**Kick-off: armless walking robot for the gait group**

Our robotics laboratory needs a bipedal humanoid robot with a drum-shaped torso and no arms, to develop and teach walking under remote control. We will build 30 a year in our own workshop.

**Use**
- It stands about 1.1 m tall, ready to walk, and is at most 500 mm wide with its cables.
- One person lifts it onto a bench, so it weighs 16 kg at most.
- It carries 1 kg of extra sensors on top.
- It walks indoors on dry, level floors. One leg takes the whole robot at every step, with footfalls of 1.5 g.
- Supply is 48 V on board, for one hour at an average of 120 W.

**Legs**
- Each has powered hip pitch, hip roll, knee and ankle.
- Least ranges: hip pitch 80° forward and back; hip roll 13° inward and 35° outward; knee bend 105°; ankle 40° each way from its standing angle.
- The joints should give way to a firm push by hand, and let the controller feel contact.
- Every joint must know its angle at switch-on, without a homing move.

**Safety and handling**
- Whenever power is off, the robot hangs from our gantry hook, which is 15 mm thick. The hanging point must take 280 N, for a lift with a jerk.
- A stop button on top cuts all the drives, even if one switching element has failed closed.

**Service**
- Battery and torso electronics must be reachable while the robot hangs, with the screen left in place.

**Given parts**
- Our software runs on a single-board computer of 85 x 56 mm with a 58 x 49 mm hole pattern, and on a 4.3 inch display of 106 x 68 mm. The display faces forward, on top.

**Design reasoning**

## What one leg has to carry

I budget 12.4 kg. The tally of pieces comes to 14.2 kg, still to be weighed: torso 5.1, and per leg 1.15 at the hip, 1.4 in the thigh and 2.0 below the knee. I load the joints with the tally plus 1 kg.

- **Hip roll**, axis 130 mm from the centre plane: 9.81 x (6.1 x 0.13 + 4.55 x 0.26) = 19.4 N m. Carried half the time, that is 13.7 N m RMS; at 1.5 g it is 29 N m.
- **Knee**, standing: 11.8 kg acts 88 mm ahead of it, 10.2 N m.
- **Hip pitch**, leg held level: 3.4 kg with its centre within 350 mm, under 11.7 N m.
- **Ankle**, all weight on one toe: 149 N x 0.11 m = 16.4 N m.

Hip roll decides the drive. One drive for all eight joints means 240 alike a year.

## Choices that set the layout

| Choice | Option | Result |
|---|---|---|
| Joint drive | Motor alone | 3.9 N m peak against 29: fails |
| | 50:1 gearing | Rotor inertia felt x 2,500: resists a push |
| | **8:1 planetary** | Inertia x 64; 14.5 N m rated, 30 peak |
| Hip order | Roll drives inboard, pitch outboard | Shorter roll lever, but about 495 mm over the knees before cables |
| | **Pitch inboard, roll outboard** | 405 mm over the knees |
| Ankle drive | On the ankle axis | Its 50 mm radius exceeds the 45 mm axis height |
| | **At the knee, with a rod** | Clears the floor; the mass sits 230 mm from the hip, not 550 |
| Torso wall | One sleeve | Must lift 184 mm, so lid and screen come off |
| | **Two halves, drawn out sideways** | Lid and screen stay |

## A drive with its gearbox sunk into the motor

The outer-rotor motor gives 1.9 N m rated and 3.9 peak. Through 8:1 at 96 % that is 14.6 and 30 N m; I rate it at 14.5 and 30. Only the hip rolls get full current; the other joints stop at 22 N m.

The 60 mm bore of the stator takes the rear of the gearbox: a 12-tooth sun, three 36-tooth planets and an 84-tooth ring, module 0.6. At the motor's peak a sun tooth carries 3.9 N m / (3 x 3.6 mm) = 361 N, or 450 N with a quarter added for uneven sharing. Sun and planets are therefore case-hardened.

The planet pins stand 3 mm out of the output face and serve as dowels. At 30 N m each carries 694 N, 35 MPa in shear. A crossed roller bearing, 50 x 61 x 5 mm, takes the tilting load. A magnetic sensor on the output gives the absolute angle to 12 bits, 0.09°.

## Hips within the width

The two pitch drives stand back to back between plates 104 mm apart, with 7 mm between their caps. From the plate's inner face, 2 mm to the output, 12 mm of neck and the arch's 64 mm radius put the leg at 52 + 78 = 130 mm. In stance the roll axis dips 25° with the thigh and passes 493 mm from the sole, so to bring one foot under the robot the leg leans in by asin(130/493) = 15.3°. The range of 15° misses that, though not the 13° asked for. Before release the range must grow or the gait hold the thigh steeper, worked out for the foot's outer edge.

## Two drives at each knee

The knee drive hangs outside the thigh, and the ankle drive lies inside against the shin. Their forks are dowelled and screwed into one beam that plugs into the shin tube.

The ankle is a parallelogram with 40 mm levers. At 45° the lever shrinks to 28.3 mm, so 22 N m puts 778 N in the rod. An 8 mm aluminium rod, 320 mm between pivots, buckles at about 1,390 N. The knees point backward and the shin folds forward, so the rod behind it stays out of the fold.

The thigh tube is 38 mm with a 2 mm wall. Through its cross hole, 22 N m gives 17 MPa before stress concentration.

## Torso

A 75 mm square spine carries the drum and hides the leg cables. Four M5 rods clamp it between saddle and drum floor, so its 2 mm wall needs no threads. Lid and floor are joined by the two drum halves and by a post behind the front seam. Either half can come off while the post and the other half hold the lid.

## Materials and processes at 30 robots a year

No piece needs a mould or die of its own.

| Pieces | Material | Process |
|---|---|---|
| Drive housing, carrier, cover, stator hub | 6061 | Turned, milled |
| Output flange, planet cage, rotor hub | 7075 | Turned, milled |
| Sun, planets | 16MnCr5 | Turned, hobbed, hardened, ground |
| Ring gear | 42CrMo4 | Turned, broached |
| Saddle, spine cap, hip arches, thigh heads, knee brackets, forks | 6061 | Milled |
| Cranks | 7075 | Milled |
| Pelvis, hip, knee and foot plates, knee stays, lid | 6061 | Laser-cut, holes drilled where they must fit |
| Drum floor, deck | 5052 | Laser-cut, drilled |
| Spine, shins | 6063 square tube | Sawn, milled |
| Thigh tubes, tie bars, lid post | 6061 | Turned |
| Push rods, sleeves | 7075 | Turned |
| Ankle pins; handle | Stainless 303; 304 | Turned; bent |
| Drum halves | PETG | Filament-printed upright, hoop undersides at 45° |
| Screen case, bezel and case lid, battery cradle, foot cores, guides, lead guards | PA12 | Powder-printed |
| Soles | Natural rubber | Cut from sheet |
| Driver and power boards | FR4 | Etched, populated |

Motors, bearings, dowel pins, rod ends, battery, computer, display, converter, sensors, connectors and fasteners are bought.

## Power, stop and cables

The 48 V, 3 Ah pack holds 144 Wh. The stop button has two contacts, each on its own wires: one opens a relay's coil circuit, the other turns off the transistors in series with it. So a relay, transistor or contact stuck closed does not keep the drives live; a single contact for both would defeat the stop if it stuck. A brake chopper holds the rail under 56 V when the pack takes no charge.

A chain of 5 mm cables in each leg carries power and CAN from joint to joint. It leaves the spine at the rear, loops for the pitch range and is clamped above each roll drive. Clips hold it where it flexes. A plug in the drum fits only a socket of its own kind; the two leg plugs are alike, and both their sockets feed the same bus.

## Order of assembly and service

1. Build each motor with its ring gear and sun as a cartridge. Slide it into the housing by hand and screw it from the front.
2. Hang the pitch drives in the saddle and add the tie bars, then build the legs downward.
3. Lower the spine over the rods; its slots pass the cables. Add cap and floor, and tighten the nuts from above.
4. Fit boards, battery and one drum half, then the lid with its screen. Plug in and slide the second half home.

For service, four screws free a drum half. A drive's board is reached by drawing its outer plugs and taking off a cover that carries no connector. The pitch drives must first come out of the pelvis, and the hip roll and knee drives lose their rear plate or stay.

## Check against the brief

| Target | Verdict |
|---|---|
| About 1.1 m tall | Met: 1,101 mm in stance |
| 500 mm wide | Met: about 425 mm over the hip cable loops |
| 16 kg | Met by tally at 14.2 kg, though 15 % over my budget; to be weighed |
| 1 kg on top, 1.5 g footfall | Hip roll 29 of 30 N m, 13.7 of 14.5 RMS: not yet shown, as the mass is unweighed and the RMS leaves out the footfalls. Weighing and a heat run of the closed drive must settle it; if it falls short, the robot needs less mass or a stronger motor. Missed for a landing on the very toe, where 1.5 g asks 24.6 N m of the ankle's 22 and, as the knee stands 115 mm behind the ankle, 1.5 x 149 N x (0.11 + 0.115) m = 50 N m of the knee's 22. A shorter foot would not mend that, so the gait lands each foot flat, with the load below the hip, which asks 1.5 x 10.2 = 15.3 N m of the knee; walking with flat landings to be tested |
| 48 V, 1 h at 120 W | Met: 144 / 120 = 1.2 h, until ageing has taken a sixth of the pack's capacity and it must be replaced; the gait's real draw to be measured |
| Joint ranges | Set to 90°/90°, 15°/40°, 120° and 45° each way; cable slack at the ends to be tested |
| Yields to a push, feels contact | To be tested; torque is read from motor current |
| Angle at switch-on | Met: absolute sensor on every output |
| Hook, 280 N | The handle opens 58 x 21 mm. The post's M4 screw sees 32 MPa; the 2 mm lid's bending to be tested, also with one drum half off |
| Stop despite one failure | Relay and transistors in series, each cut by its own contact in the button, on its own wires, so one stuck contact does not defeat the stop; a lead crushed until both pairs of wires short is not covered, which would take a separate lead for each pair; to be tested |
| Service while hanging | Met: either half comes off alone |
| Given computer and display | Met: the screen case has posts on the 58 x 49 mm pattern and a recess for the display |
| 30 a year | No dedicated moulds or dies, but the ring gear needs its own broach; whether our workshop has the hours for 240 drives is to be worked out |

Trade-offs I accept, save the two needs that I call missed and the point that I leave open:
- Long standing on one leg exceeds the hip roll's rating; the winding's thermistor ends it. Its cut-out would drop the robot, so the controller first sets the other foot down, at a lower winding temperature.
- The foot is 37 mm wide and the ankle has no roll, so a leaning leg rests on the foot's edge. Whether the gait can balance there is open; if not, the ankle needs a roll joint, as a wider flat sole would still stand on its edge.
- With the thigh level, one knee would need 11.8 x 9.81 x 0.23 = 27 N m, above its 22. Deep squats need both legs.
- Without hip yaw, it turns by scuffing its feet.
- There are no brakes or end stops. It sinks without power, and the controller alone guards the joint limits. So it walks on a line from the gantry, which also catches a sideways fall; that ties it to the gantry's reach. Two needs are missed. The line needs an absorber that keeps the pull under 280 N. A plain spring fails, as even without slack it peaks at twice the robot's weight, 2 x 149 = 298 N; one that gives only above 149 N has to be found, and its stroke worked out for the line's slack. Every joint needs buffered end stops just past its set range, their strength to be worked out for a drive at full speed: over its 180° a hip pitch drive can put 22 N m x 3.14 = 69 J into the leg.

Neither the absorber nor the end stops are in the model that follows yet; I hold back its release until both are made and the inward lean of the hip roll is settled.

design.py (build123d, millimetres) builds the pieces and their assembly, and ends with product, the parts list, where each made piece names the folder of its shop programs. Its other words: bodies: what moves as one, the first standing still; joins: how the copies of a body hold; joints: a tree, each at 0 in the pose drawn; loops: pins that close a linkage; couples: gears, screws, belts and cables; cables: drawn only; order: each copy with the way it comes from, and how far; show: about six seconds of the product at work; yearly: how many are made in a year; spec: the ratings, loads, sizes and flows of such a product; drives: what moves each axis; tools: tool points with their payload; balances: it walks, flies, swims or balances; tolerances: datums, sizes and fits that matter, by piece. Part 1 of 4:

FILE: design.py
"""Armless development biped: drum torso, spine, and two legs with hip pitch, hip roll, knee and ankle."""

import math
from collections import defaultdict

from build123d import *


# ---------------------------------------------------------------- skeleton
HIP_X = 130  # centre plane to each leg
THIGH, THIGH_OFFSET = 230, 10  # the thigh tube runs this far ahead of the hip pitch axis
SHIN, ANKLE_Z = 320, 45
THIGH_LEAN, SHIN_LEAN = 25, 21  # stance: the knees point backward
PITCH_SWING, ROLL_IN, ROLL_OUT, KNEE_FLEX, ANKLE_SWING = 90, 15, 40, 120, 45

# ---------------------------------------------------------------- fasteners
PITCH = {2.5: 0.45, 3: 0.5, 4: 0.7, 5: 0.8, 6: 1.0}
CLEAR = {2.5: 2.7, 3: 3.4, 4: 4.5, 5: 5.5, 6: 6.6}
COUNTERBORE_D = 7.5  # for M4 cap heads
SINK = 2.24  # ISO 10642 head, in thread diameters
LEAD_IN = 0.3
EDGE_BREAK = 0.3  # on cut edges that a hand meets, where the piece is too large to tumble
FIT, WIDE_FIT = 0.04, 0.1  # play of a spigot in its bore, off the shaft; the latter in the actuator's housing and cover
GLUE_PLAY = 0.12  # of the stator's seat, which swells by 0.06 when the ring gear is pressed in
PRESS, CUP_PRESS = 0.03, 0.015  # interference of a pin or bush; of a needle cup (N6)
BEARING_PRESS, JOURNAL_PRESS = 0.008, 0.005  # of a bearing in its seat (M7) and on its journal (k5); shoulders hold it
KNURL_PRESS = 0.08  # a straight knurl's blank over its bore; the ridges, which stand 0.1 higher and cut their own grooves, are drawn plain
BOLT_FIT = 5.1  # close hole for an M5 bolt in shear
TAPPING_PILOT = {2.2: 1.7, 2.9: 2.3}


def polar(r, angle):
    return (r * math.cos(math.radians(angle)), r * math.sin(math.radians(angle)))


def bolt_circle(d, angles):
    return [polar(d / 2, a) for a in angles]


def corners(x, y, centre=(0, 0)):
    return [(centre[0] + i * x, centre[1] + j * y) for i, j in ((1, 1), (-1, 1), (-1, -1), (1, -1))]


# ---------------------------------------------------------------- connectors: a plug fits only the socket that it is meant for
CONNECTORS = {  # width, height, length of the socket, length of the plug beyond it
    "Drive": (14, 5.4, 12, 12),  # XT30 2+2
    "Battery": (16, 8, 12, 12),  # XT60
    "Brake": (10.2, 5.2, 9, 12),  # XT30
    "Phase": (12, 5.2, 14, 10),  # MR30
    "Encoder": (10, 4.8, 7.6, 3),  # JST PH, 4 way
    "Switch": (7.4, 5.8, 7, 3),  # JST XH, 2 way
    "Stop": (11.9, 4.5, 6, 3),  # JST PH, 5 way
    "Logic": (7.9, 8.5, 9.4, 6),  # JST VH, 2 way
    "Bus": (7, 4.3, 4.2, 3),  # JST GH, 3 way
    "Sensor": (8.3, 4.3, 4.2, 3),  # JST GH, 4 way
    "Charge": (10, 6, 7, 5)}  # JST XH, 3 way
SOCKET_W, SOCKET_H, SOCKET_L, PLUG_L = CONNECTORS["Drive"]
NOSE_L, SOCKET_WALL = 6, 0.8
SOCKET_ROW, SOCKET_PIN_L = 9.5, 2.6
SOCKET_PINS = [(SOCKET_ROW, -4.2, 1.9), (SOCKET_ROW, 0.8, 1.9), (SOCKET_ROW - 1, 4.8, 0.9), (SOCKET_ROW + 1, 4.8, 0.9)]  # plus, minus, CAN pair: from the mouth, across, hole
XT60_PITCH, MR30_PITCH, MR30_HOLE = 7.2, 3.5, 1.9
PIN_PAIRS = {"Battery": (XT60_PITCH, 4.5, 0), "Brake": (5, 2.7, 0), "Logic": (3.96, 1.7, 0.55)}  # pitch, hole, and how far off the socket's middle


def socket_holes(mouth, under=False):
    """A drive socket's holes in a board, its mouth toward -x; under the board the pattern is mirrored."""
    return [(mouth[0] + along, mouth[1] + (-across if under else across), d) for along, across, d in SOCKET_PINS]


# ---------------------------------------------------------------- actuator: z = 0 is its mounting face, +z its output
DRIVE_D, BODY_L, CAP_D, DRIVE_L = 100, 36, 80, 48.5
RATED, PEAK, ROLL_PEAK, SPEED = 14.5, 22, 30, 1485  # N m and degrees a second; only the hip rolls' drivers pass the motor's full current
HOUSING_L, HOUSING_BORE, PILOT_D, PILOT_H, FACE_Z = 33, 89, 64, 1.5, 2
MOUNT_PCD, MOUNT_DEPTH = 92, 8
MOUNT_ANGLES = range(0, 360, 40)
MOUNT_USED = bolt_circle(MOUNT_PCD, [a for a in MOUNT_ANGLES if a % 120])
COVER_Z, COVER_PCD, COVER_DEPTH, COVER_ANGLES = -34, 94.5, 8, range(0, 360, 60)
RELIEF_R, RELIEF_W, RELIEF_MARGIN, STEP_Z = 42.7, 10, 9, -11  # wall reliefs
ROLLER_ID, ROLLER_OD, ROLLER_W, ROLLER_Z, ROLLER_LIP = 50, 61, 5, -1.5, 57.7  # CRBT505A
CLAMP_GAP = 0.1  # hub and cage bear on its rings, which may be 0.075 narrow, and stay this clear of housing and flange
CLAMP_Z = ROLLER_Z - ROLLER_W
FLOOR_Z = CLAMP_Z + CLAMP_GAP
ROLLER_SEAT, ROLLER_JOURNAL = ROLLER_OD - BEARING_PRESS, ROLLER_ID + JOURNAL_PRESS
SEAL_GAP, GREASE_GROOVE, GREASE_Z = 0.1, (0.7, 1), 0  # gap seal between flange and housing's lip, with a groove that holds a collar of grease
FLANGE_D, SHOULDER_D, OUTPUT_PCD, PIN_D, PIN_L, PIN_PROUD, PIN_HOLE_DEPTH = ROLLER_LIP - 2 * SEAL_GAP, 54, 30, 5, 26, 3, 4.5
MODULE, SUN_TEETH, PLANET_TEETH, RING_TEETH, SHIFT = 0.6, 12, 36, 84, 0.4
BACKLASH, NEEDLE_PLAY = 0.02, 0.02  # off each gear; of a planet on its pin
RATIO = 1 + RING_TEETH / SUN_TEETH
ORBIT = MODULE * (SUN_TEETH + PLANET_TEETH) / 2
TOPPING, CASE_DEPTH = 0.1 * MODULE, 0.1  # the sun's tips are cut back, so that every tooth keeps a tough core under its case
SUN_LEAD, PLANET_LEAD, RING_LEAD = 0.8, 0.4, 0.6  # chamfers on the tooth ends that slide into mesh
SUN_TIP, PLANET_TIP = MODULE * (SUN_TEETH / 2 + 1 + SHIFT) - TOPPING, MODULE * (PLANET_TEETH / 2 + 1 - SHIFT)
RING_TIP, RING_ROOT = MODULE * (RING_TEETH / 2 - 1), MODULE * (RING_TEETH / 2 + 1.25 - SHIFT)
PLANET_ANGLES = (0, 120, 240)
PINS = bolt_circle(2 * ORBIT, PLANET_ANGLES)
OUTPUT_HOLES = bolt_circle(OUTPUT_PCD, range(30, 360, 60))
CAGE_HOLES, CAGE_COUNTERBORE, CAGE_SEAT_Z = bolt_circle(40, (60, 180, 300)), 6, -16.5  # its screws take 1.3 N m
PLANET_W, PLANET_PLAY, PLANET_POCKET, NEEDLE_D, NEEDLE_W = 9.2, 0.15, 23, 9, 9  # HK0509
THRUST_D, THRUST_T = 15, 1  # AS0515 on the pin, each side of a planet; it bears inside the teeth's roots
PLANET_Z = FLOOR_Z - THRUST_T - PLANET_PLAY - PLANET_W
POCKET_Z = PLANET_Z - PLANET_PLAY - THRUST_T
CAGE_D, CAGE_BORE, CAGE_Z, CAGE_RIM, CAGE_FILLET = 48, 15, -21, 3, 0.8
CAGE_FLAT, CAGE_FLAT_H = 22, CLAMP_Z - CAGE_RIM - CAGE_FILLET - CAGE_Z  # blunts the edges where a planet's pocket opens, up to the rim's fillet
RING_MAGNET, READ_HEAD = (12, 20, 2), (15.8, 3)  # the output's absolute encoder: a magnet in the cage, read through the hub's wall
NOSE_BEARING, TAIL_BEARING = (5, 11, 5), (6, 13, 5)  # 685, and 686-2RS, which seals the gear room from the motor
NOSE_SEAT, TAIL_SEAT, NEEDLE_SEAT, PIN_SEAT = NOSE_BEARING[1] - BEARING_PRESS, TAIL_BEARING[1] - BEARING_PRESS, NEEDLE_D - CUP_PRESS, PIN_D - PRESS
PIN_PLACE = 0.02  # position zone of each pin hole; a pattern is reamed in one set-up
PIN_SLIP = 5.05  # the holes that slide onto pressed pins: their play takes up both pieces' zones, and the screws beside them clamp the joint
NOSE_PLAY, NOSE_FLOAT = 0.02, 0.3  # the sun's nose slides in its bearing; the tail bearing alone locates the rotor
NOSE_JOURNAL, TAIL_JOURNAL = NOSE_BEARING[0] - NOSE_PLAY, TAIL_BEARING[0] + JOURNAL_PRESS
NOSE_Z, NOSE_RELIEF, TAIL_Z, TAIL_LIP = FLOOR_Z + NOSE_BEARING[2], (8, 0.5), CAGE_Z - 0.5, 11
SUN_STEP, SUN_SHOULDER, SEAT_D = 0.5, 7.8, 5.5  # the teeth are stepped down to bear on the tail bearing; the rotor's seat is knurled
TAIL_END, JOURNAL_END, ROTOR_PILOT = TAIL_Z - TAIL_BEARING[2], -30.8, 5.99  # the ground journal runs on into the rotor and squares it
ROTOR_BOSS, ROTOR_LAND = 10, (8, 0.5)  # the rotor is pressed home on the tail bearing's inner ring
RING_D, RING_W, RING_Z, RING_PILOT = 55, 7, -10, 3  # plain where it enters the hub, then knurled
HUB_D, HUB_T, HUB_PLAY, HUB_WALL, HUB_BOSS = 84, 4, 0.06, 1.5, (18, 1)
HUB_HOLES, HUB_SINK = bolt_circle(74, range(30, 360, 60)), 0.5  # its screws go in from the mounting face, so the motor comes out whole
HUB_POCKETS, HUB_POCKET_D = bolt_circle(36, range(30, 360, 60)), 16
HUB_DOWEL_AT, HUB_DOWEL, HUB_DOWEL_HOLE = (37, 0), (4, 8), (4.1, 4.5)  # clocks the hub in the housing
COLLAR_D, COLLAR_BORE, COLLAR_Z, COLLAR_END = HOUSING_BORE - WIDE_FIT, 81, STEP_Z - 0.3, -13.5  # pilots the motor in the housing 12 before the first teeth meet
STATOR_SHOULDER, HUB_BACK = 63, CLAMP_Z - HUB_T
STATOR_ID, STATOR_OD, STACK, STATOR_Z, END_TURN, SLOTS = 60, 81, 12, -14.5, 3, 36  # 8112 frameless motor
HUB_END = STATOR_Z - STACK
ROTOR_ID, YOKE_ID, ROTOR_OD, YOKE_L, POLES = 82, 85.4, 88, 16, 42
WEB_Z, WEB_T, WEB_HOLE_D, ROTOR_TOP = -30, 1.5, 20, -27.5
WEB_HOLES, COIL_RELIEF = bolt_circle(50, range(0, 360, 60)), (65, 0.5)  # the web is thinned from this diameter on, behind the windings
MAGNET_D, MAGNET_T, MAGNET_Z = 6, 2.5, -37.3
BOARD_D, BOARD_T, BOARD_Z, BOARD_NOTCH_R, BOARD_NOTCH_D = 75, 1.6, -41.1, 42, 20
BOARD_TOP = BOARD_Z + BOARD_T
POST_W, POST_R, POST_ANGLES = 7, 34, (0, 120, 240)
POSTS = bolt_circle(2 * POST_R, POST_ANGLES)
CAP_WALL, CARRIER_BORE, SPIGOT_H, WINDOW_L, WINDOW_H = 1.5, 60, 0.8, 37, 6
CAP_BORE, CARRIER_Z = CAP_D - 2 * CAP_WALL, SPIGOT_H - HOUSING_L
LEAD_ANGLE, LEAD_D, SENSOR_LEAD_D = 90, 1.5, 0.6  # two flat leads: the phases, and the read head with the winding's thermistor
PHASE_ANGLE, SENSOR_ANGLE = LEAD_ANGLE - 90 / SLOTS, LEAD_ANGLE + 90 / SLOTS  # at a coil, and at the slot beside it
SENSOR_GROOVE, SENSOR_GROOVE_R, GROOVE_CORNER = (7, 0.85), 29.55, 2.7  # the read head's lead lies in the hub, under the stator
LEAD_R, LEAD_Z, LEAD_BEND = 47.3, -11.8, 3 * LEAD_D  # both leads pass the rotor in the guard's channel, which the housing's wall closes
GUARD_W, GUARD_FOOT, GUARD_GAP, GUARD_PLAY, GUARD_SPAN = 18, 14, 0.75, 0.3, 15  # its gap to the rotor, its play in the housing, its channel's angle
GUARD_FROM, GUARD_TAIL, GUARD_OUT = 39.8, 41.7, 48.1
NOTCH_W = GUARD_FOOT + 0.2  # the guard's foot is bonded in a notch of the hub's collar
RELIEFS = {a: GUARD_OUT + GUARD_PLAY - RELIEF_W / 2 if a < LEAD_ANGLE < a + COVER_ANGLES.step else RELIEF_R for a in COVER_ANGLES}  # the guard's is deeper
PLUG_SLOT, PLUG_SLOT_R = (24, 6.2), 44.6  # angle and width of the carrier's slot, which passes the plugs and holds the guard's tail
CHANNEL, CHANNEL_R = (14, 24), 35  # carrier and cover grip the leads
DRIVE_MOUTHS, SOCKET_Z = [(-34, -8), (-34, 8)], BOARD_Z - SOCKET_H / 2
PHASE_MOUTH, ENCODER_MOUTH = (17.5, 11), (-15.5, -11)
PHASE_PINS = [(PHASE_MOUTH[0] + CONNECTORS["Phase"][2] - 1, PHASE_MOUTH[1] + k * MR30_PITCH) for k in (-1, 0, 1)]

# Turned sections: (radius, z) or (radius, z, chamfer)
HOUSING_SECTION = [
    (ROLLER_LIP / 2, PILOT_H, LEAD_IN), (PILOT_D / 2 - 0.15, PILOT_H, LEAD_IN), (PILOT_D / 2 - 0.15, 0), (DRIVE_D / 2, 0, 0.5),
    (DRIVE_D / 2, -HOUSING_L, LEAD_IN), (HOUSING_BORE / 2, -HOUSING_L, LEAD_IN), (HOUSING_BORE / 2, STEP_Z), (HUB_D / 2, STEP_Z, 0.5),
    (HUB_D / 2, FLOOR_Z), (ROLLER_SEAT / 2, FLOOR_Z, LEAD_IN), (ROLLER_SEAT / 2, ROLLER_Z), (ROLLER_LIP / 2, ROLLER_Z)]
FLANGE_SECTION = [
    (0, FACE_Z), (FLANGE_D / 2, FACE_Z, 0.5), (FLANGE_D / 2, ROLLER_Z + 0.3), (SHOULDER_D / 2, ROLLER_Z + 0.3), (SHOULDER_D / 2, ROLLER_Z),
    (ROLLER_JOURNAL / 2, ROLLER_Z), (ROLLER_JOURNAL / 2, FLOOR_Z, LEAD_IN), (NOSE_SEAT / 2, FLOOR_Z, LEAD_IN), (NOSE_SEAT / 2, NOSE_Z),
    (NOSE_RELIEF[0] / 2, NOSE_Z), (NOSE_RELIEF[0] / 2, NOSE_Z + NOSE_RELIEF[1]), (0, NOSE_Z + NOSE_RELIEF[1])]
CAGE_SECTION = [
    (CAGE_BORE / 2, CLAMP_Z), (SHOULDER_D / 2, CLAMP_Z, LEAD_IN), (SHOULDER_D / 2, CLAMP_Z - CAGE_RIM), (CAGE_D / 2, CLAMP_Z - CAGE_RIM),
    (CAGE_D / 2, CAGE_Z, 0.5), (RING_MAGNET[1] / 2 + 0.05, CAGE_Z, LEAD_IN), (RING_MAGNET[1] / 2 + 0.05, CAGE_Z + RING_MAGNET[2]), (CAGE_BORE / 2, CAGE_Z + RING_MAGNET[2])]
SUN_STOP, SEAT_END = FLOOR_Z - NOSE_FLOAT, MAGNET_Z + MAGNET_T + 0.5
SUN_FROM, SUN_TO = TAIL_Z + SUN_STEP, SUN_STOP - SUN_STEP
SUN_SECTION = [
    (0, NOSE_Z), (NOSE_JOURNAL / 2, NOSE_Z, 0.5), (NOSE_JOURNAL / 2, SUN_STOP), (3, SUN_STOP), (3, SUN_TO), (SUN_TIP, SUN_TO, SUN_LEAD), (SUN_TIP, SUN_FROM),
    (SUN_SHOULDER / 2, SUN_FROM), (SUN_SHOULDER / 2, TAIL_Z), (TAIL_JOURNAL / 2, TAIL_Z), (TAIL_JOURNAL / 2, JOURNAL_END + 0.4),
    ((SEAT_D + KNURL_PRESS) / 2, JOURNAL_END), ((SEAT_D + KNURL_PRESS) / 2, SEAT_END, LEAD_IN), (0, SEAT_END)]
PLANET_SECTION = [(NEEDLE_SEAT / 2, 0, LEAD_IN), (PLANET_TIP, 0, PLANET_LEAD), (PLANET_TIP, PLANET_W, PLANET_LEAD), (NEEDLE_SEAT / 2, PLANET_W, LEAD_IN)]
RING_SECTION = [
    (RING_TIP, RING_Z, RING_LEAD), ((RING_D + KNURL_PRESS) / 2, RING_Z, LEAD_IN), ((RING_D + KNURL_PRESS) / 2, RING_Z - RING_W, 0.5), (RING_TIP, RING_Z - RING_W)]
HUB_SECTION = [
    (ROLLER_LIP / 2, CLAMP_Z), ((HUB_D - HUB_PLAY) / 2, CLAMP_Z, 0.5), ((HUB_D - HUB_PLAY) / 2, COLLAR_Z), (COLLAR_D / 2, COLLAR_Z, 0.5), (COLLAR_D / 2, COLLAR_END, LEAD_IN),
    (STATOR_SHOULDER / 2, COLLAR_END), (STATOR_SHOULDER / 2, STATOR_Z), ((STATOR_ID - GLUE_PLAY) / 2, STATOR_Z), ((STATOR_ID - GLUE_PLAY) / 2, HUB_END, 0.5),
    (HUB_BOSS[0] / 2, HUB_END), (HUB_BOSS[0] / 2, HUB_END - HUB_BOSS[1]), (TAIL_LIP / 2, HUB_END - HUB_BOSS[1]), (TAIL_LIP / 2, TAIL_END), (TAIL_SEAT / 2, TAIL_END),
    (TAIL_SEAT / 2, TAIL_Z, LEAD_IN), (RING_D / 2 - 1, TAIL_Z), (RING_D / 2 - 1, RING_Z - RING_W), (RING_D / 2, RING_Z - RING_W),
    (RING_D / 2, CLAMP_Z - 0.5, LEAD_IN), (ROLLER_LIP / 2, CLAMP_Z - 0.5)]
ROTOR_SECTION = [
    (ROTOR_PILOT / 2, TAIL_END, 0.2), (ROTOR_LAND[0] / 2, TAIL_END), (ROTOR_LAND[0] / 2, TAIL_END - ROTOR_LAND[1]), (ROTOR_BOSS / 2, TAIL_END - ROTOR_LAND[1]),
    (ROTOR_BOSS / 2, ROTOR_TOP), ((YOKE_ID - FIT) / 2, ROTOR_TOP, LEAD_IN), ((YOKE_ID - FIT) / 2, STATOR_Z - YOKE_L), (ROTOR_OD / 2 - 0.5, STATOR_Z - YOKE_L),
    (ROTOR_OD / 2 - 0.5, WEB_Z - WEB_T, 0.5), (7, WEB_Z - WEB_T), (7, MAGNET_Z, 0.5), (MAGNET_D / 2 + 0.05, MAGNET_Z), (MAGNET_D / 2 + 0.05, MAGNET_Z + MAGNET_T),
    (SEAT_D / 2, MAGNET_Z + MAGNET_T), (SEAT_D / 2, JOURNAL_END - LEAD_IN), (ROTOR_PILOT / 2, JOURNAL_END)]
CARRIER_SECTION = [
    (CARRIER_BORE / 2, CARRIER_Z), ((HOUSING_BORE - WIDE_FIT) / 2, CARRIER_Z, LEAD_IN), ((HOUSING_BORE - WIDE_FIT) / 2, -HOUSING_L), (DRIVE_D / 2, -HOUSING_L),
    (DRIVE_D / 2, COVER_Z), ((CAP_BORE - WIDE_FIT) / 2, COVER_Z), ((CAP_BORE - WIDE_FIT) / 2, BOARD_TOP, LEAD_IN), (CARRIER_BORE / 2, BOARD_TOP)]
COVER_SECTION = [
    (CAP_BORE / 2, COVER_Z, LEAD_IN), (DRIVE_D / 2, COVER_Z), (DRIVE_D / 2, -BODY_L, LEAD_IN), (CAP_D / 2, -BODY_L), (CAP_D / 2, -DRIVE_L, 0.8), (0, -DRIVE_L),
    (0, CAP_WALL - DRIVE_L), (CAP_BORE / 2, CAP_WALL - DRIVE_L)]

# ---------------------------------------------------------------- pelvis and spine: origin on the hip pitch axis
PELVIS_HALF, PELVIS_T, PELVIS_R = 52, 6, 54
TIE_BAR_D, TIE_BAR_Y, TIE_BAR_Z, TIE_BAR_DEPTH = 10, 42, -50, 12
SADDLE_W, SADDLE_Z, SADDLE_TOP, SADDLE_R = 128, 53, 77, 10
SADDLE_DEPTH, SADDLE_WALL, SADDLE_ROOF, SADDLE_POCKET_R, SADDLE_HOLE = 96, 3.5, 5, 7, 44
SADDLE_INNER = 2 * (PELVIS_HALF + PELVIS_T)
TONGUE_TOP_W, TONGUE_W, TONGUE_Z, TONGUE_R = 68, 50, 31, 6
TAB_W, SADDLE_SCREWS_Y, SADDLE_SCREWS_Z = 72, (-26, 0, 26), 62
PELVIS_MOUNTS, PELVIS_TIES = [(y, -x) for x, y in MOUNT_USED], [(-TIE_BAR_Y, TIE_BAR_Z), (TIE_BAR_Y, TIE_BAR_Z)]
PELVIS_TABS = [(y, SADDLE_SCREWS_Z) for y in SADDLE_SCREWS_Y]
SPINE_W, SPINE_R, SPINE_WALL = 75, 6, 2  # a square tube
SPINE_SPIGOT, SPINE_SPIGOT_H = SPINE_W - 2 * SPINE_WALL - 0.4, 2.5
SPINE_EXITS, SPINE_EXIT_Z, GROMMET_D, EXIT_SLOT = (-13, 13), 96, 16, 6.5  # slotted to the lower end, so the tube comes down over the cables
SPINE_CAP_W, SPINE_CAP_T, SPINE_CAP_R = 90, 6, 10
SPINE_CAP_HOLE = (40, 64)
TIE_RODS, TIE_ROD_L, TIE_ROD_TOP = corners(29, 29), 190, 254  # studs, screwed into the saddle and locked there by jam nuts

# ---------------------------------------------------------------- drum and screen: origin on the hip pitch axis
BASE_Z, BASE_T, DRUM_H, LID_T = 240, 4, 184, 2
DRUM_W, DRUM_DEPTH, DRUM_R, DRUM_WALL = 304, 140, 60, 3
DRUM_Z = BASE_Z + BASE_T
LID_Z = DRUM_Z + DRUM_H
LID_TOP = LID_Z + LID_T
SPINE_L = BASE_Z - SPINE_CAP_T - SADDLE_TOP
SLOT_W, SLOT_L, SLOT_Z, SLOT_FIRST, SLOT_PITCH, SLOT_COUNT = 15, 107, 336, 22, 37, 3
COLUMN_X, COLUMN_Y, COLUMN_D = 76, 62, 12
INSERT_D, INSERT_L, SEAM_GAP = 5, 8, 0.2
RIB_H, RIB_T, HOOP_LAND, HOOP_TOPS = 12, 4, 2, (36, 160)  # the wall's stiffening
RIBS_X = ((SLOT_FIRST - SLOT_W / 2) / 2, SLOT_FIRST + SLOT_PITCH / 2)
COLUMNS = corners(COLUMN_X, COLUMN_Y)
WALL_RAMP, COLUMN_RAMP = (2, 3), 1.4  # lead a half in between base and lid
LID_POST_AT, LID_POST_D, LID_POST_DEPTH = (0, -61.5), 8, 10  # carries the handle's load while a half is off
BASE_WAY, BASE_WAY_D = (0, 19), 20
SWITCH_AT, SWITCH_D, SWITCH_L = (62, 44), 16, 26
BATTERY, BATTERY_Y, CRADLE_LIFT, CRADLE_WALL, CRADLE_H = (134, 39, 68), -32, 11, 2.5, 15  # 13S1P 18650 pack
CRADLE_FEET, STRAP_X, STRAP_W, STRAP_T = corners(61, 13, (0, BATTERY_Y)), 45, 16, 1.5
CRADLE_PLAY, CRADLE_RAMP, PAD, PAD_SQUEEZE = 1, 1.5, (104, 36, 2), 0.6  # the straps press the pack into a foam pad
CRADLE_FLOOR, CHARGE_PORT_Z = CRADLE_LIFT + CRADLE_WALL, 30
BATTERY_Z = DRUM_Z + CRADLE_FLOOR + PAD[2] - PAD_SQUEEZE
STRAP_H = BATTERY_Z + BATTERY[2] - DRUM_Z - CRADLE_LIFT
POWER_BOARD, POWER_X, POWER_RADII, POWER_POST, POST_HOLE = (68, 104), 107, (5, 38), 12, 4.2  # its corners inward and at the drum's wall
POWER_HOLES = [(x, s * y) for x, y in ((-29.5, 47.5), (20, 35)) for s in (-1, 1)]
LEG_MOUTHS = [(-POWER_BOARD[0] / 2, y) for y in (8, 23)]
POWER_SOCKETS = {"Battery": (-2, -43), "Brake": (-5, 44), "Bus": (-28, 37), "Stop": (24, -9), "Switch": (23, -15.5), "Logic": (22, -24.5)}
RELAY_AT, RELAY_W, RELAY_PIN, RELAY_HOLE = (12, 10), 28, 8.5, 3
BRAKE, BRAKE_AT = (40, 60, 20), (-110, 0)
SENSOR, SENSOR_AT = (22, 30, 10), (-12, 48)
ADAPTER_PORTS = {"Bus": (8, -8), "Sensor": (0, 16)}
DECK, DECK_T, DECK_DROP, DECK_POSTS = (150, 88), 3, 50, corners(68, 37)
DECK_TOP = LID_Z - DECK_DROP
CONVERTER, CONVERTER_X, ADAPTER, ADAPTER_X, EAR, EAR_T = (32, 60, 16), 34, (40, 56, 14), -30, 5, 2.5
STOP_AT, STOP_D, JACK_AT, JACK_D = (106, 16), 16, (-116, 10), 8
LID_WAYS = [(-90, 33), (41, 33)]
HANDLE_SPAN, HANDLE_H, HANDLE_D, HANDLE_R, HANDLE_Y, HANDLE_LEG = 64, 24, 6, 10, -46, 10
CASE_W, CASE_H, CASE_FRONT, CASE_T, CASE_R = 110, 115, -12, 9, 2
DISPLAY, ACTIVE_AREA, DISPLAY_Z = (106, 5, 68), (95, 54), 70  # 4.3 inch panel; heights in the case count from the lid
BEZEL_Z, BEZEL_T, WINDOW = DISPLAY_Z - DISPLAY[2] / 2 - 3, 2, (102, ACTIVE_AREA[1] + 2)  # the window is centred on the active area
BROW_Z, BROW_H, BROW_DEPTH, BROW_RIB, BROW_RIBS = 99.5, 13, 0.8, 1.5, 17  # the ribbed band over the window
BOX_BACK, BOX_H, BOX_WALL, BOX_LID_T = 67, 67, 2, 3
COMPUTER, COMPUTER_AT, COMPUTER_Z = (85, 56, 1.5), (-9.5, 33), 44.5  # Raspberry Pi 4
COMPUTER_HOLES = corners(29, 24.5, (COMPUTER_AT[0] + 10, COMPUTER_AT[1]))  # its 58 x 49 pattern
BOX_COLUMNS, BOX_COLUMN_D = corners(50.5, 32, (0, COMPUTER_AT[1])), 7
USB_Z, BUTTON_AT, BUTTON_D = (50, 58.5), (13, 50), 8
RIBBON_X, RIBBON_Z, VENT, VENTS_X = 5, 60, (30, 4), range(-40, 41, 8)

# ---------------------------------------------------------------- hip: angles count from inward, over the top
ARCH_IN, ARCH_OUT, ARCH_FROM, ARCH_TO = DRIVE_D / 2 + 0.2, 64, -47, 87
ARCH_BOLTS, ARCH_DEPTH = bolt_circle(110, (-40, 0, 40, 80)), 10
NECK_X, NECK_H, OUTPUT_GRIP = HIP_X - PELVIS_HALF - FACE_Z, 41, 9
ARCH_HOLES, ARCH_HOLE_D = bolt_circle(114, (-28, 28, 52, 68)), 8
ROLL_CLOCK = -20
FRONT_IN, FRONT_OUT, FRONT_T = 41.5, 65, 5
FRONT_HOLES = bolt_circle(MOUNT_PCD, (ROLL_CLOCK, ROLL_CLOCK + 40, ROLL_CLOCK + 80))
REAR_IN, REAR_TO, REAR_TAIL, REAR_T = CAP_D / 2 + 0.5, 140, 56, 3
REAR_SCREWS = (0, 60, 120)  # cover screws that pass through it
GUIDE, GUIDE_X, GUIDE_Z = (26, 18, 18), -11, 58
GUIDE_SCREWS = [(GUIDE_X + x, GUIDE_Z + 4.5) for x in (-7, 7)]
LEG_CABLE, GUIDE_WAY_Z, GUIDE_WAY_DEPTH = 5, 12, 4.6  # the guide squeezes the cable against the rear plate

# ---------------------------------------------------------------- thigh
HEAD_W, HEAD_END, HEAD_BOSS_D, HEAD_RING_D = 48, 84, 42, 16
HEAD_BACK = -BODY_L / 2 - FACE_Z
SOCKET_TOP, SOCKET_SIZE, SOCKET_R, SOCKET_LIP = 54, 47, 14, 2
HEAD_PLATE, HEAD_FRONT = HEAD_BACK - 4, -THIGH_OFFSET - SOCKET_SIZE / 2
HEAD_POCKET, HEAD_POCKET_Z, HEAD_BOLT_Z, HEAD_HOLE_D, HEAD_HOLE_Z = (24, 40, 2.5), -53, -64, 8, -43
TUBE_D, TUBE_WALL, TUBE_Z, TUBE_WAY = 38, 2, 65, 28
TUBE_L = THIGH - SOCKET_TOP - SOCKET_LIP - TUBE_Z
CROSS_D, CROSS_HOLE, CROSS_FROM, CROSS_TO = 9, 9.1, -SOCKET_SIZE / 2, 20  # a sleeve pins the tube in each socket and takes the bolt's squeeze
BRACKET_Z, SHELF_Z, BRACKET_TOP, BRACKET_BOLT_Z, BRACKET_FLARE = 52, 66, 84, 75, 2.5
KNEE_FACE, KNEE_T = 24, 6  # the knee actuator's mounting face, outward from the leg's centre plane
SHELF_END = KNEE_FACE + BODY_L
LUG_W, LUG_TOP, LUG_SLOT, LUG_BOLTS, LUG_BOLT_Z = 34, 63, (8, 42), (-11.5, 0, 11.5), 58  # the lug's top bears in its slot
LUG_HOLES = [(y, LUG_BOLT_Z) for y in LUG_BOLTS]
SHELF_POCKET, SHELF_POCKET_X = (22, 38, 4.5), 42
STAY_T, STAY_SPAN, STAY_SCREWS = 3, 40, (60, 120)

# ---------------------------------------------------------------- shin and foot
SHIN_W, SHIN_WALL, SHIN_FROM, SHIN_TO, SHIN_TONGUE = 32, 1.5, 62, 275, 10  # a drawn square tube
SHIN_BORE, FORK_PLAY, PLUG_TIP, PLUG_RAMP, PLUG_R = SHIN_W - 2 * SHIN_WALL, 0.3, 7, 1, 5.5  # each fork ends in a square plug for the tube
FORK_W, FORK_T = SHIN_BORE - FORK_PLAY, 5
FORK_HALF, FORK_GAP = FORK_W / 2, FORK_W - 2 * FORK_T
UPPER_BOLTS, LOWER_BOLTS, SHIN_TAP_DEPTH = (22, 54), (22, 80), 12  # from each shoulder of the tube
KNEE_BOLTS, ANKLE_BOLTS = [(SHIN_FROM + z, 0) for z in UPPER_BOLTS], [(SHIN - SHIN_TO + z, 0) for z in LOWER_BOLTS]
FORK_END, ANKLE_END = KNEE_BOLTS[-1][0] + PLUG_TIP, ANKLE_BOLTS[-1][0] + PLUG_TIP
FORK_RIB, OUTER_RIB_X, INNER_RIB_X = 12, 21, 34  # the knee forks' ribs meet on the shin's centre plane and make one beam of the two
FORK_DOWELS, DOWEL_L, DOWEL_DEPTH, FORK_SCREWS = [(41, 0), (70, 0)], 14, 8, [(56, 0), (100, 0)]
FORK_BOSS_D, FORK_TOP, FORK_BORE = 50, KNEE_FACE - FACE_Z, 16
FORK_WINDOWS, FORK_WINDOW_D = bolt_circle(74, (90, 135, 180, 225, 270)), 20
ANKLE_BLOCK, ANKLE_POST, ANKLE_GAP_R = (24, 40), 10, 4.5  # the ankle fork's cheeks are joined under the tongue and, out of sight, at each screw
ANKLE_CLOCK = -50
CRANK_R, CRANK_HUB, CRANK_W, CRANK_T, CRANK_ROOT, CRANK_SLOT = 40, 42, 16, 14, 17.5, 24
CRANK_CHEEK = 19.5  # the outer cheek starts here, clear of the heads of the knee's output screws
EYE_D, EYE_W, BALL_D, BALL_W, EYE_L, EYE_NUT = 18, 6, 11.1, 8, 33, 20  # ISO 12240-4 series K rod end, M5
CRANK_GAP, SLEEVE_D, SLEEVE_BORE = BALL_W + 0.2, 8, 5.2
ROD_D, ROD_FROM, ROD_DEPTH = 8, EYE_NUT + 2.5, 13
ROD_L = SHIN - 2 * ROD_FROM
ANKLE_PIN_D, BUSH_D, BUSH_FLANGE = 8, 10, (15, 1)  # the hollow pin is clamped between the foot plates
FOOT_L, FOOT_PLATE_T, SOLE_T, TOE_L, TOE_H, ANKLE_R = 220, 3, 5, 6, 8, 10
CORE_HALF = FORK_HALF + BUSH_FLANGE[1] + 0.2
FOOT_HALF, CORE_Z = CORE_HALF + FOOT_PLATE_T, SOLE_T - ANKLE_Z
FOOT_BOLTS, FOOT_BOLT_Z = (-80, -50, 50, 80), CORE_Z + 5.5
INSTEP, HEEL_STEP, CORE_WALL = (16, -17), (22, -25), 2.5
HEEL_PIN = polar(CRANK_R, -SHIN_LEAN)  # makes a parallelogram with the crank
FOOT_PIVOTS = [(0, 0), HEEL_PIN]

TIE_BAR_SECTION = [(0, -PELVIS_HALF), (TIE_BAR_D / 2, -PELVIS_HALF, LEAD_IN), (TIE_BAR_D / 2, PELVIS_HALF, LEAD_IN), (0, PELVIS_HALF)]
TUBE_SECTION = [(TUBE_D / 2 - TUBE_WALL, 0), ((TUBE_D - 0.1) / 2, 0, 0.5), ((TUBE_D - 0.1) / 2, TUBE_L, 0.5), (TUBE_D / 2 - TUBE_WALL, TUBE_L)]
LID_POST_SECTION = [(0, 0), (LID_POST_D / 2, 0, LEAD_IN), (LID_POST_D / 2, DRUM_H, LEAD_IN), (0, DRUM_H)]
ROD_SECTION = [(0, 0), (ROD_D / 2, 0, LEAD_IN), (ROD_D / 2, ROD_L, LEAD_IN), (0, ROD_L)]
ANKLE_PIN_SECTION, SLEEVE_SECTION, CROSS_SECTION = (
    [(SLEEVE_BORE / 2, start), (d / 2, start, LEAD_IN), (d / 2, end, LEAD_IN), (SLEEVE_BORE / 2, end)]
    for d, start, end in ((ANKLE_PIN_D - FIT, -CORE_HALF, CORE_HALF), (SLEEVE_D, BALL_W / 2, CORE_HALF), (CROSS_D, CROSS_FROM, CROSS_TO)))

ON = (Align.CENTER, Align.CENTER, Align.MIN)
UNDER = (Align.CENTER, Align.CENTER, Align.MAX)


# ================================================================ features
def chamfered(section):
    """The corner points of a turned section, with its chamfers cut."""
    points = []
    for before, corner, after in zip(section[-1:] + section, section, section[1:] + section[:1]):
        if len(corner) == 2:
            points.append(corner)
            continue
        for other in (before, after):
            share = corner[2] / math.dist(corner[:2], other[:2])
            points.append(tuple(c + (o - c) * share for c, o in zip(corner[:2], other)))
    return points


def drilled_depth(d, depth):
    """How deep the tap drill goes for a blind thread."""
    return depth + 2 * PITCH[d]


class TappedHole(BasePartObject):
    """A blind metric thread, down from the location."""

    def __init__(self, d, depth):
        thread = Solid.make_cylinder(d / 2, depth, Plane.XY.offset(-depth))
        core = Solid.make_cylinder((d - PITCH[d]) / 2, drilled_depth(d, depth), Plane.XY.offset(-drilled_depth(d, depth)))
        super().__init__(thread.fuse(core), mode=Mode.SUBTRACT)


class DowelHole(BasePartObject):
    """A reamed hole with its lead-in, down from the location."""

    def __init__(self, d, depth):
        lead_in = Solid.make_cone(d / 2, d / 2 + LEAD_IN, LEAD_IN, Plane.XY.offset(-LEAD_IN))
        super().__init__(lead_in.fuse(Solid.make_cylinder(d / 2, depth, Plane.XY.offset(-depth))), mode=Mode.SUBTRACT)


class Sector(BaseSketchObject):
    """Part of a ring, between two angles."""

    def __init__(self, inner, outer, start, end):
        middle = (start + end) / 2
        with BuildLine() as line:
            ThreePointArc(polar(outer, start), polar(outer, middle), polar(outer, end))
            Line(polar(outer, end), polar(inner, end))
            ThreePointArc(polar(inner, end), polar(inner, middle), polar(inner, start))
            Line(polar(inner, start), polar(outer, start))
        super().__init__(Face(line.wire()))


class Tooth(BaseSketchObject):
    """A 20 degree involute tooth on +x, from below its root circle to its tip."""

    def __init__(self, teeth, shift, root, tip, backlash, mode=Mode.ADD):
        alpha, pitch_r = math.radians(20), MODULE * teeth / 2
        base_r, width = pitch_r * math.cos(alpha), MODULE * (math.pi / 2 + 2 * shift * math.tan(alpha)) - backlash
        involute = lambda a: math.tan(a) - a
        half = lambda r: math.degrees(width / 2 / pitch_r + involute(alpha) - involute(math.acos(min(base_r / r, 1))))
        foot = max(base_r, root)
        flank = lambda side: [polar(r, side * half(r)) for r in (foot, 0.6 * foot + 0.4 * tip, tip)]
        with BuildLine() as line:
            ThreePointArc(*flank(-1))
            ThreePointArc(flank(-1)[2], (tip, 0), flank(1)[2])
            ThreePointArc(*flank(1)[::-1])
            Polyline(flank(1)[0], polar(root - 0.3, half(foot)), polar(root - 0.3, -half(foot)), flank(-1)[0])
        super().__init__(Face(line.wire()), mode=mode)


class KeyedMouth(BaseSketchObject):
    """A connector's opening; its corners are cut at the -x end, which is the minus pole of an XT plug."""

    def __init__(self, kind):
        with BuildSketch() as mouth:
            Rectangle(*[size - 2 * SOCKET_WALL for size in CONNECTORS[kind][:2]])
            chamfer(mouth.vertices().group_by(Axis.X)[0], 1)
        super().__init__(mouth.sketch)


def mouth_depth(kind):
    return min(NOSE_L, CONNECTORS[kind][2] - 1)


def face_at(origin, z, x):
    return Plane(origin, x_dir=x, z_dir=z)


def on_level(points, z, turned_over=False):
    return [Location((x, y, z), (180 * turned_over, 0, 0)) for x, y in points]


def near(vertices, *points):
    """The vertex nearest to each of these points."""
    return [vertices.sort_by_distance(p)[0] for p in points]


def rims(part, axis):
    """The outer edges of a piece's first and last face along an axis."""
    faces = part.faces().sort_by(axis)
    return faces[0].outer_wire().edges() + faces[-1].outer_wire().edges()


def tangent_point(point, radius, side):
    """Where a line from the point touches a circle about the origin."""
    reach = math.hypot(*point)
    return polar(radius, math.degrees(math.atan2(point[1], point[0]) + side * math.acos(radius / reach)))


def make_turned(section):
    with BuildPart() as part:
        with BuildSketch(Plane.XZ):
            Polygon(*chamfered(section), align=None)
        revolve(axis=Axis.Z)
    return part.part


# ================================================================ actuator, made pieces
def make_drive_housing():
    with BuildPart() as part:
        with BuildSketch(Plane.XZ):
            Polygon(*chamfered(HOUSING_SECTION), align=None)
        revolve(axis=Axis.Z)
        with BuildSketch(Plane.XY.offset(STEP_Z)):  # the wall is thinned between the cover screws
            for a, r in RELIEFS.items():
                SlotArc(CenterArc((0, 0), r, a + RELIEF_MARGIN, COVER_ANGLES.step - 2 * RELIEF_MARGIN, mode=Mode.PRIVATE), RELIEF_W)
        extrude(amount=-HOUSING_L, mode=Mode.SUBTRACT)
        with Locations(on_level(bolt_circle(MOUNT_PCD, MOUNT_ANGLES), 0)):
            TappedHole(4, MOUNT_DEPTH)
        with Locations(on_level(bolt_circle(COVER_PCD, COVER_ANGLES), -HOUSING_L, True)):
            TappedHole(3, COVER_DEPTH)
        with Locations(HUB_HOLES):
            CounterSinkHole(CLEAR[3] / 2, 3 * SINK / 2 + HUB_SINK, -FLOOR_Z, 90)
        with Locations(on_level([HUB_DOWEL_AT], FLOOR_Z, True)):
            DowelHole(*HUB_DOWEL_HOLE)
    return part.part


def make_output_flange():
    with BuildPart() as part:
        with BuildSketch(Plane.XZ):
            Polygon(*chamfered(FLANGE_SECTION), align=None)
            with Locations((FLANGE_D / 2, GREASE_Z)):
                Rectangle(*GREASE_GROOVE, align=(Align.MAX, Align.CENTER), mode=Mode.SUBTRACT)
        revolve(axis=Axis.Z)
        for points, d in ((OUTPUT_HOLES, 4), (CAGE_HOLES, 3)):
            with Locations(points):
                Hole(d / 2)
        with Locations(on_level(PINS, FACE_Z)):
            DowelHole(PIN_SEAT, FACE_Z - FLOOR_Z)
    return part.part


def make_planet_cage():
    with BuildPart() as part:
        with BuildSketch(Plane.XZ) as section:
            Polygon(*chamfered(CAGE_SECTION), align=None)
            fillet(near(section.vertices(), (CAGE_D / 2, CLAMP_Z - CAGE_RIM)), CAGE_FILLET)
        revolve(axis=Axis.Z)
        with BuildSketch(Plane.XY.offset(CAGE_Z)):
            with PolarLocations(CAGE_FLAT, len(PINS)):
                Rectangle(PLANET_POCKET, PLANET_POCKET, align=(Align.MIN, Align.CENTER))
        extrude(amount=CAGE_FLAT_H, mode=Mode.SUBTRACT)
        with Locations(on_level(PINS, POCKET_Z)):
            Cylinder(PLANET_POCKET / 2, -POCKET_Z, align=ON, mode=Mode.SUBTRACT)
            DowelHole(PIN_SLIP, POCKET_Z - CAGE_Z)
        with Locations(on_level(CAGE_HOLES, CAGE_Z, True)):
            CounterBoreHole(CLEAR[3] / 2, CAGE_COUNTERBORE / 2, CAGE_SEAT_Z - CAGE_Z)
    return part.part


def make_hobbed(section, teeth, shift, start, end):
    """A turned blank with its gaps cut between two heights."""
    tip = MODULE * (teeth / 2 + 1 + shift)
    root = tip - 2.25 * MODULE
    with BuildPart() as part:
        add(make_turned(section))
        with BuildSketch(Plane.XY.offset(start)):
            Circle(tip + 1)
            Circle(root, mode=Mode.SUBTRACT)
            with PolarLocations(0, teeth):
                Tooth(teeth, shift, root, tip + 0.02, BACKLASH, Mode.SUBTRACT)
        extrude(amount=end - start, dir=(0, 0, 1), mode=Mode.SUBTRACT)
    return part.part


def make_sun_shaft():
    return make_hobbed(SUN_SECTION, SUN_TEETH, SHIFT, TAIL_Z, SUN_TO)


def make_planet():
    return make_hobbed(PLANET_SECTION, PLANET_TEETH, -SHIFT, 0, PLANET_W)


def make_ring_gear():
    with BuildPart() as part:
        with BuildSketch(Plane.XZ):
            Polygon(*chamfered(RING_SECTION), align=None)
        revolve(axis=Axis.Z)
        with BuildSketch(Plane.XY.offset(RING_Z)):  # each gap has the form of an outside tooth
            with PolarLocations(0, RING_TEETH, 180 / RING_TEETH):
                Tooth(RING_TEETH, -SHIFT, RING_TIP - 0.05, RING_ROOT, -BACKLASH)
        extrude(amount=RING_W, dir=(0, 0, -1), mode=Mode.SUBTRACT)
    return part.part


def make_stator_hub():
    with BuildPart() as part:
        with BuildSketch(Plane.XZ):
            Polygon(*chamfered(HUB_SECTION), align=None)
        revolve(axis=Axis.Z)
        with BuildSketch(Plane.XY.offset(HUB_BACK)):  # room for the windings, the guard's notch, and the groove down the stator's seat
            Circle(COLLAR_BORE / 2)
            Circle(STATOR_SHOULDER / 2, mode=Mode.SUBTRACT)
            with PolarLocations(COLLAR_BORE / 2, 1, LEAD_ANGLE):
                Rectangle(NOTCH_W, NOTCH_W)
            with PolarLocations(STATOR_ID / 2 - SENSOR_GROOVE[1], 1, SENSOR_ANGLE):
                RectangleRounded(SENSOR_GROOVE[0], SENSOR_GROOVE[0], GROOVE_CORNER, align=(Align.MIN, Align.CENTER))
        extrude(amount=HUB_END - HUB_BACK, mode=Mode.SUBTRACT)
        with BuildSketch(Plane.XY.offset(TAIL_Z - HUB_WALL)):  # the read head's pocket opens into that groove
            with Locations(HUB_POCKETS):
                Circle(HUB_POCKET_D / 2)
            with PolarLocations(RING_D / 2, 1, SENSOR_ANGLE):
                SlotOverall(HUB_POCKET_D, SENSOR_GROOVE[0])
        extrude(amount=-TAIL_BEARING[2], mode=Mode.SUBTRACT)
        with Locations(HUB_HOLES):
            Hole(3 / 2)
        with Locations(on_level([HUB_DOWEL_AT], HUB_BACK, True)):
            DowelHole(HUB_DOWEL[0] - PRESS, HUB_T)
    return part.part


def make_rotor_hub():
    with BuildPart() as part:
        with BuildSketch(Plane.XZ):
            Polygon(*chamfered(ROTOR_SECTION), align=None)
        revolve(axis=Axis.Z)
        for bore, floor in ((ROTOR_BOSS, WEB_Z), (COIL_RELIEF[0], WEB_Z - COIL_RELIEF[1])):
            with BuildSketch(Plane.XY.offset(floor)):
                Circle(ROTOR_ID / 2)
                Circle(bore / 2, mode=Mode.SUBTRACT)
            extrude(amount=ROTOR_TOP - floor, mode=Mode.SUBTRACT)
        with Locations(WEB_HOLES):
            Hole(WEB_HOLE_D / 2)
    return part.part

def make_lead_guard():
    """A channel for the motor's leads that wraps the rotor's rim; in the actuator's frame, turned to +x."""
    front, rear, wall = STATOR_Z + GUARD_GAP, WEB_Z - WEB_T - GUARD_GAP, ROTOR_OD / 2 + GUARD_GAP
    top, end, step = STEP_Z - GUARD_PLAY, COVER_Z + 0.2, HUB_D / 2 - GUARD_PLAY
    with BuildPart() as part:
        with BuildSketch(Plane.XZ) as section:
            Polygon((GUARD_FROM, front), (wall, front), (wall, rear), (GUARD_TAIL, rear), (GUARD_TAIL, end), (GUARD_OUT, end), (GUARD_OUT, top), (step, top),
                    (step, HUB_BACK), (GUARD_FROM, HUB_BACK), align=None)
            for corner, radius in (((wall, front), GUARD_GAP), ((wall, rear), 2), ((GUARD_OUT, end), LEAD_BEND), ((GUARD_OUT, top), LEAD_BEND)):
                fillet(near(section.vertices(), corner), radius)
        revolve(axis=Axis.Z)
        Box(DRIVE_D / 2, GUARD_W, DRIVE_L, align=(Align.MIN, Align.CENTER, Align.MAX), mode=Mode.INTERSECT)
        with BuildSketch(Plane.XY.offset(STATOR_Z)):  # the shoulders beside its foot bear on the collar's rim
            Circle(COLLAR_D / 2)
            Rectangle(DRIVE_D, GUARD_FOOT, mode=Mode.SUBTRACT)
        extrude(amount=HUB_BACK - STATOR_Z, dir=(0, 0, 1), mode=Mode.SUBTRACT)
        with BuildSketch(Plane.XZ.rotated((0, 0, -GUARD_SPAN / 2))):
            with Locations((DRIVE_D / 2, 0)):
                Rectangle(DRIVE_D / 4, DRIVE_L, align=Align.MAX)
            with Locations((LEAD_R - LEAD_D / 2, LEAD_Z - LEAD_D / 2)):
                RectangleRounded(DRIVE_D / 4, LEAD_Z - COVER_Z - LEAD_D, LEAD_BEND - LEAD_D / 2, align=Align.MAX, mode=Mode.SUBTRACT)
        revolve(axis=Axis.Z, revolution_arc=GUARD_SPAN, mode=Mode.SUBTRACT)
    return part.part


def make_board_carrier():
    """Lies between housing and cover; its posts hold the driver board and centre the cover."""
    with BuildPart() as part:
        with BuildSketch(Plane.XZ):
            Polygon(*chamfered(CARRIER_SECTION), align=None)
        revolve(axis=Axis.Z)
        with BuildSketch(Plane.XY.offset(COVER_Z)):
            Circle(CAP_D / 2)
            with PolarLocations(POST_R + POST_W, len(POSTS)):
                SlotCenterToCenter(2 * POST_W, POST_W, mode=Mode.SUBTRACT)
        extrude(amount=BOARD_TOP - COVER_Z, mode=Mode.SUBTRACT)
        with BuildSketch(Plane.XY.offset(COVER_Z)):
            with Locations(polar(CHANNEL_R, LEAD_ANGLE)):
                RectangleRounded(*CHANNEL, PLUG_SLOT[1] / 2)
        extrude(amount=LEAD_D / 2, mode=Mode.SUBTRACT)
        with BuildSketch(Plane.XY.offset(COVER_Z)):
            SlotArc(CenterArc((0, 0), PLUG_SLOT_R, LEAD_ANGLE - PLUG_SLOT[0] / 2, PLUG_SLOT[0], mode=Mode.PRIVATE), PLUG_SLOT[1])
        extrude(amount=CARRIER_Z - COVER_Z, dir=(0, 0, 1), mode=Mode.SUBTRACT)
        for points, d in ((POSTS, 2.5), (bolt_circle(COVER_PCD, COVER_ANGLES), CLEAR[3])):
            with Locations(points):
                Hole(d / 2)
    return part.part


def make_drive_cover():
    with BuildPart() as part:
        with BuildSketch(Plane.XZ):
            Polygon(*chamfered(COVER_SECTION), align=None)
        revolve(axis=Axis.Z)
        with BuildSketch(Plane.XY.offset(COVER_Z)):
            with Locations(polar(CHANNEL_R, LEAD_ANGLE)):
                RectangleRounded(*CHANNEL, PLUG_SLOT[1] / 2)
        extrude(amount=-LEAD_D / 2, mode=Mode.SUBTRACT)
        with BuildSketch(face_at((DRIVE_MOUTHS[0][0] + 1, 0, SOCKET_Z), (-1, 0, 0), (0, 1, 0))):
            SlotOverall(WINDOW_L, WINDOW_H)
        extrude(amount=PLUG_L, mode=Mode.SUBTRACT)
        with Locations(bolt_circle(COVER_PCD, COVER_ANGLES)):
            Hole(CLEAR[3] / 2)
    return part.part


def make_driver_board():
    with BuildPart() as part:
        with BuildSketch():
            Circle(BOARD_D / 2)
            for points, d in ((POSTS, CLEAR[2.5]), (PHASE_PINS, MR30_HOLE), ([polar(BOARD_NOTCH_R, LEAD_ANGLE)], BOARD_NOTCH_D),
                              *[([(x, y)], d) for mouth in DRIVE_MOUTHS for x, y, d in socket_holes(mouth, under=True)]):
                with Locations(points):
                    Circle(d / 2, mode=Mode.SUBTRACT)
        extrude(amount=BOARD_T)
    return part.part


# ================================================================ pelvis and spine
def make_saddle():
    with BuildPart() as part:
        with BuildSketch(Plane.XY.offset(SADDLE_Z)):
            RectangleRounded(SADDLE_W, SADDLE_DEPTH, SADDLE_R)
        extrude(amount=SADDLE_TOP - SADDLE_Z)
        with BuildSketch(Plane.XY.offset(SADDLE_Z)):
            RectangleRounded(SADDLE_INNER, SADDLE_DEPTH - 2 * SADDLE_WALL, SADDLE_POCKET_R)
        extrude(amount=SADDLE_TOP - SADDLE_ROOF - SADDLE_Z, mode=Mode.SUBTRACT)
        with BuildSketch(Plane.XZ.offset(SADDLE_DEPTH / 2)) as tongue:
            Polygon((TONGUE_TOP_W / 2, SADDLE_Z), (-TONGUE_TOP_W / 2, SADDLE_Z), (-TONGUE_W / 2, TONGUE_Z), (TONGUE_W / 2, TONGUE_Z), align=None)
            with Locations((0, SADDLE_Z)):
                Rectangle(SADDLE_W - 2 * SADDLE_R, SADDLE_WALL, align=(Align.CENTER, Align.MIN))
            fillet(tongue.vertices().filter_by_position(Axis.X, -TONGUE_TOP_W / 2, TONGUE_TOP_W / 2), TONGUE_R)
        extrude(amount=-SADDLE_WALL)
        with BuildSketch(Plane.XY.offset(SADDLE_TOP)):
            RectangleRounded(SPINE_SPIGOT, SPINE_SPIGOT, SPINE_R - SPINE_WALL)
        extrude(amount=SPINE_SPIGOT_H)
        chamfer(part.edges().group_by(Axis.Z)[-1], 0.5)
        with BuildSketch(Plane.XY.offset(SADDLE_Z)):
            RectangleRounded(SADDLE_HOLE, SADDLE_HOLE, SADDLE_POCKET_R)
            with Locations(TIE_RODS):
                Circle(5 / 2)
        extrude(amount=SADDLE_TOP, mode=Mode.SUBTRACT)
        with Locations([face_at((s * SADDLE_W / 2, y, SADDLE_SCREWS_Z), (s, 0, 0), (0, 1, 0)) for s in (-1, 1) for y in SADDLE_SCREWS_Y]):
            CounterSinkHole(CLEAR[4] / 2, 4 * SINK / 2, (SADDLE_W - SADDLE_INNER) / 2, 90)
    return part.part


def make_pelvis_plate():
    """x runs fore and aft, y up."""
    ear, top = TIE_BAR_D / 2 + 3, SADDLE_TOP - SADDLE_ROOF
    with BuildPart() as part:
        with BuildSketch() as outline:
            foot = (TIE_BAR_Y + ear, TIE_BAR_Z - ear)
            half = [(0, foot[1]), foot, (PELVIS_R, -PELVIS_R / 3), (PELVIS_R, PELVIS_R / 3), (TAB_W / 2, SADDLE_Z - 1), (TAB_W / 2, top), (0, top)]
            Polygon(*half[1:-1], *[(-x, y) for x, y in half[-2:0:-1]], align=None)
            fillet(outline.vertices().filter_by_position(Axis.Y, foot[1], SADDLE_Z), ear)
            fillet(outline.vertices().group_by(Axis.Y)[-1], 2)
            Circle(PILOT_D / 2, mode=Mode.SUBTRACT)
            for points, d in ((PELVIS_MOUNTS, CLEAR[4]), (PELVIS_TIES, CLEAR[5]), (PELVIS_TABS, 4)):
                with Locations(points):
                    Circle(d / 2, mode=Mode.SUBTRACT)
        extrude(amount=PELVIS_T)
    return part.part


def make_tie_bar():
    with BuildPart() as part:
        add(make_turned(TIE_BAR_SECTION))
        with Locations(on_level([(0, 0)], PELVIS_HALF) + on_level([(0, 0)], -PELVIS_HALF, True)):
            TappedHole(5, TIE_BAR_DEPTH)
    return part.part


def make_spine():
    with BuildPart() as part:
        with BuildSketch():
            RectangleRounded(SPINE_W, SPINE_W, SPINE_R)
            RectangleRounded(SPINE_W - 2 * SPINE_WALL, SPINE_W - 2 * SPINE_WALL, SPINE_R - SPINE_WALL, mode=Mode.SUBTRACT)
        extrude(amount=SPINE_L)
        with BuildSketch(Plane.XZ.offset(-SPINE_W / 2)):
            with Locations([(x, SPINE_EXIT_Z - SADDLE_TOP) for x in SPINE_EXITS]):
                Circle(GROMMET_D / 2)
                Rectangle(EXIT_SLOT, SPINE_EXIT_Z - SADDLE_TOP, align=(Align.CENTER, Align.MAX))
        extrude(amount=SPINE_WALL, mode=Mode.SUBTRACT)
    return part.part


def make_spine_cap():
    with BuildPart() as part:
        with BuildSketch():
            RectangleRounded(SPINE_CAP_W, SPINE_CAP_W, SPINE_CAP_R)
        extrude(amount=SPINE_CAP_T)
        with BuildSketch():
            RectangleRounded(SPINE_SPIGOT, SPINE_SPIGOT, SPINE_R - SPINE_WALL)
        extrude(amount=-SPINE_SPIGOT_H)
        chamfer(part.edges().group_by(Axis.Z)[0], 0.5)
        with BuildSketch():
            RectangleRounded(*SPINE_CAP_HOLE, SADDLE_POCKET_R)
            with Locations(TIE_RODS):
                Circle(CLEAR[5] / 2)
        extrude(amount=SPINE_CAP_T, both=True, mode=Mode.SUBTRACT)
    return part.part


# ================================================================ drum and screen
def ears(size, centre=(0, 0), along_x=False):
    """The two screw holes of a boxed module."""
    reach = size[1] / 2 + EAR
    return [(centre[0] + s * reach * along_x, centre[1] + s * reach * (not along_x)) for s in (-1, 1)]


POWER_POSTS = [(POWER_X + x, y) for x, y in POWER_HOLES]
SENSOR_HOLES, BRAKE_HOLES = ears(SENSOR, SENSOR_AT, True), ears(BRAKE, BRAKE_AT)
DECK_HOLES = ears(CONVERTER, (CONVERTER_X, 0)) + ears(ADAPTER, (ADAPTER_X, 0))
HANDLE_HOLES = [(s * HANDLE_SPAN / 2, HANDLE_Y) for s in (-1, 1)]
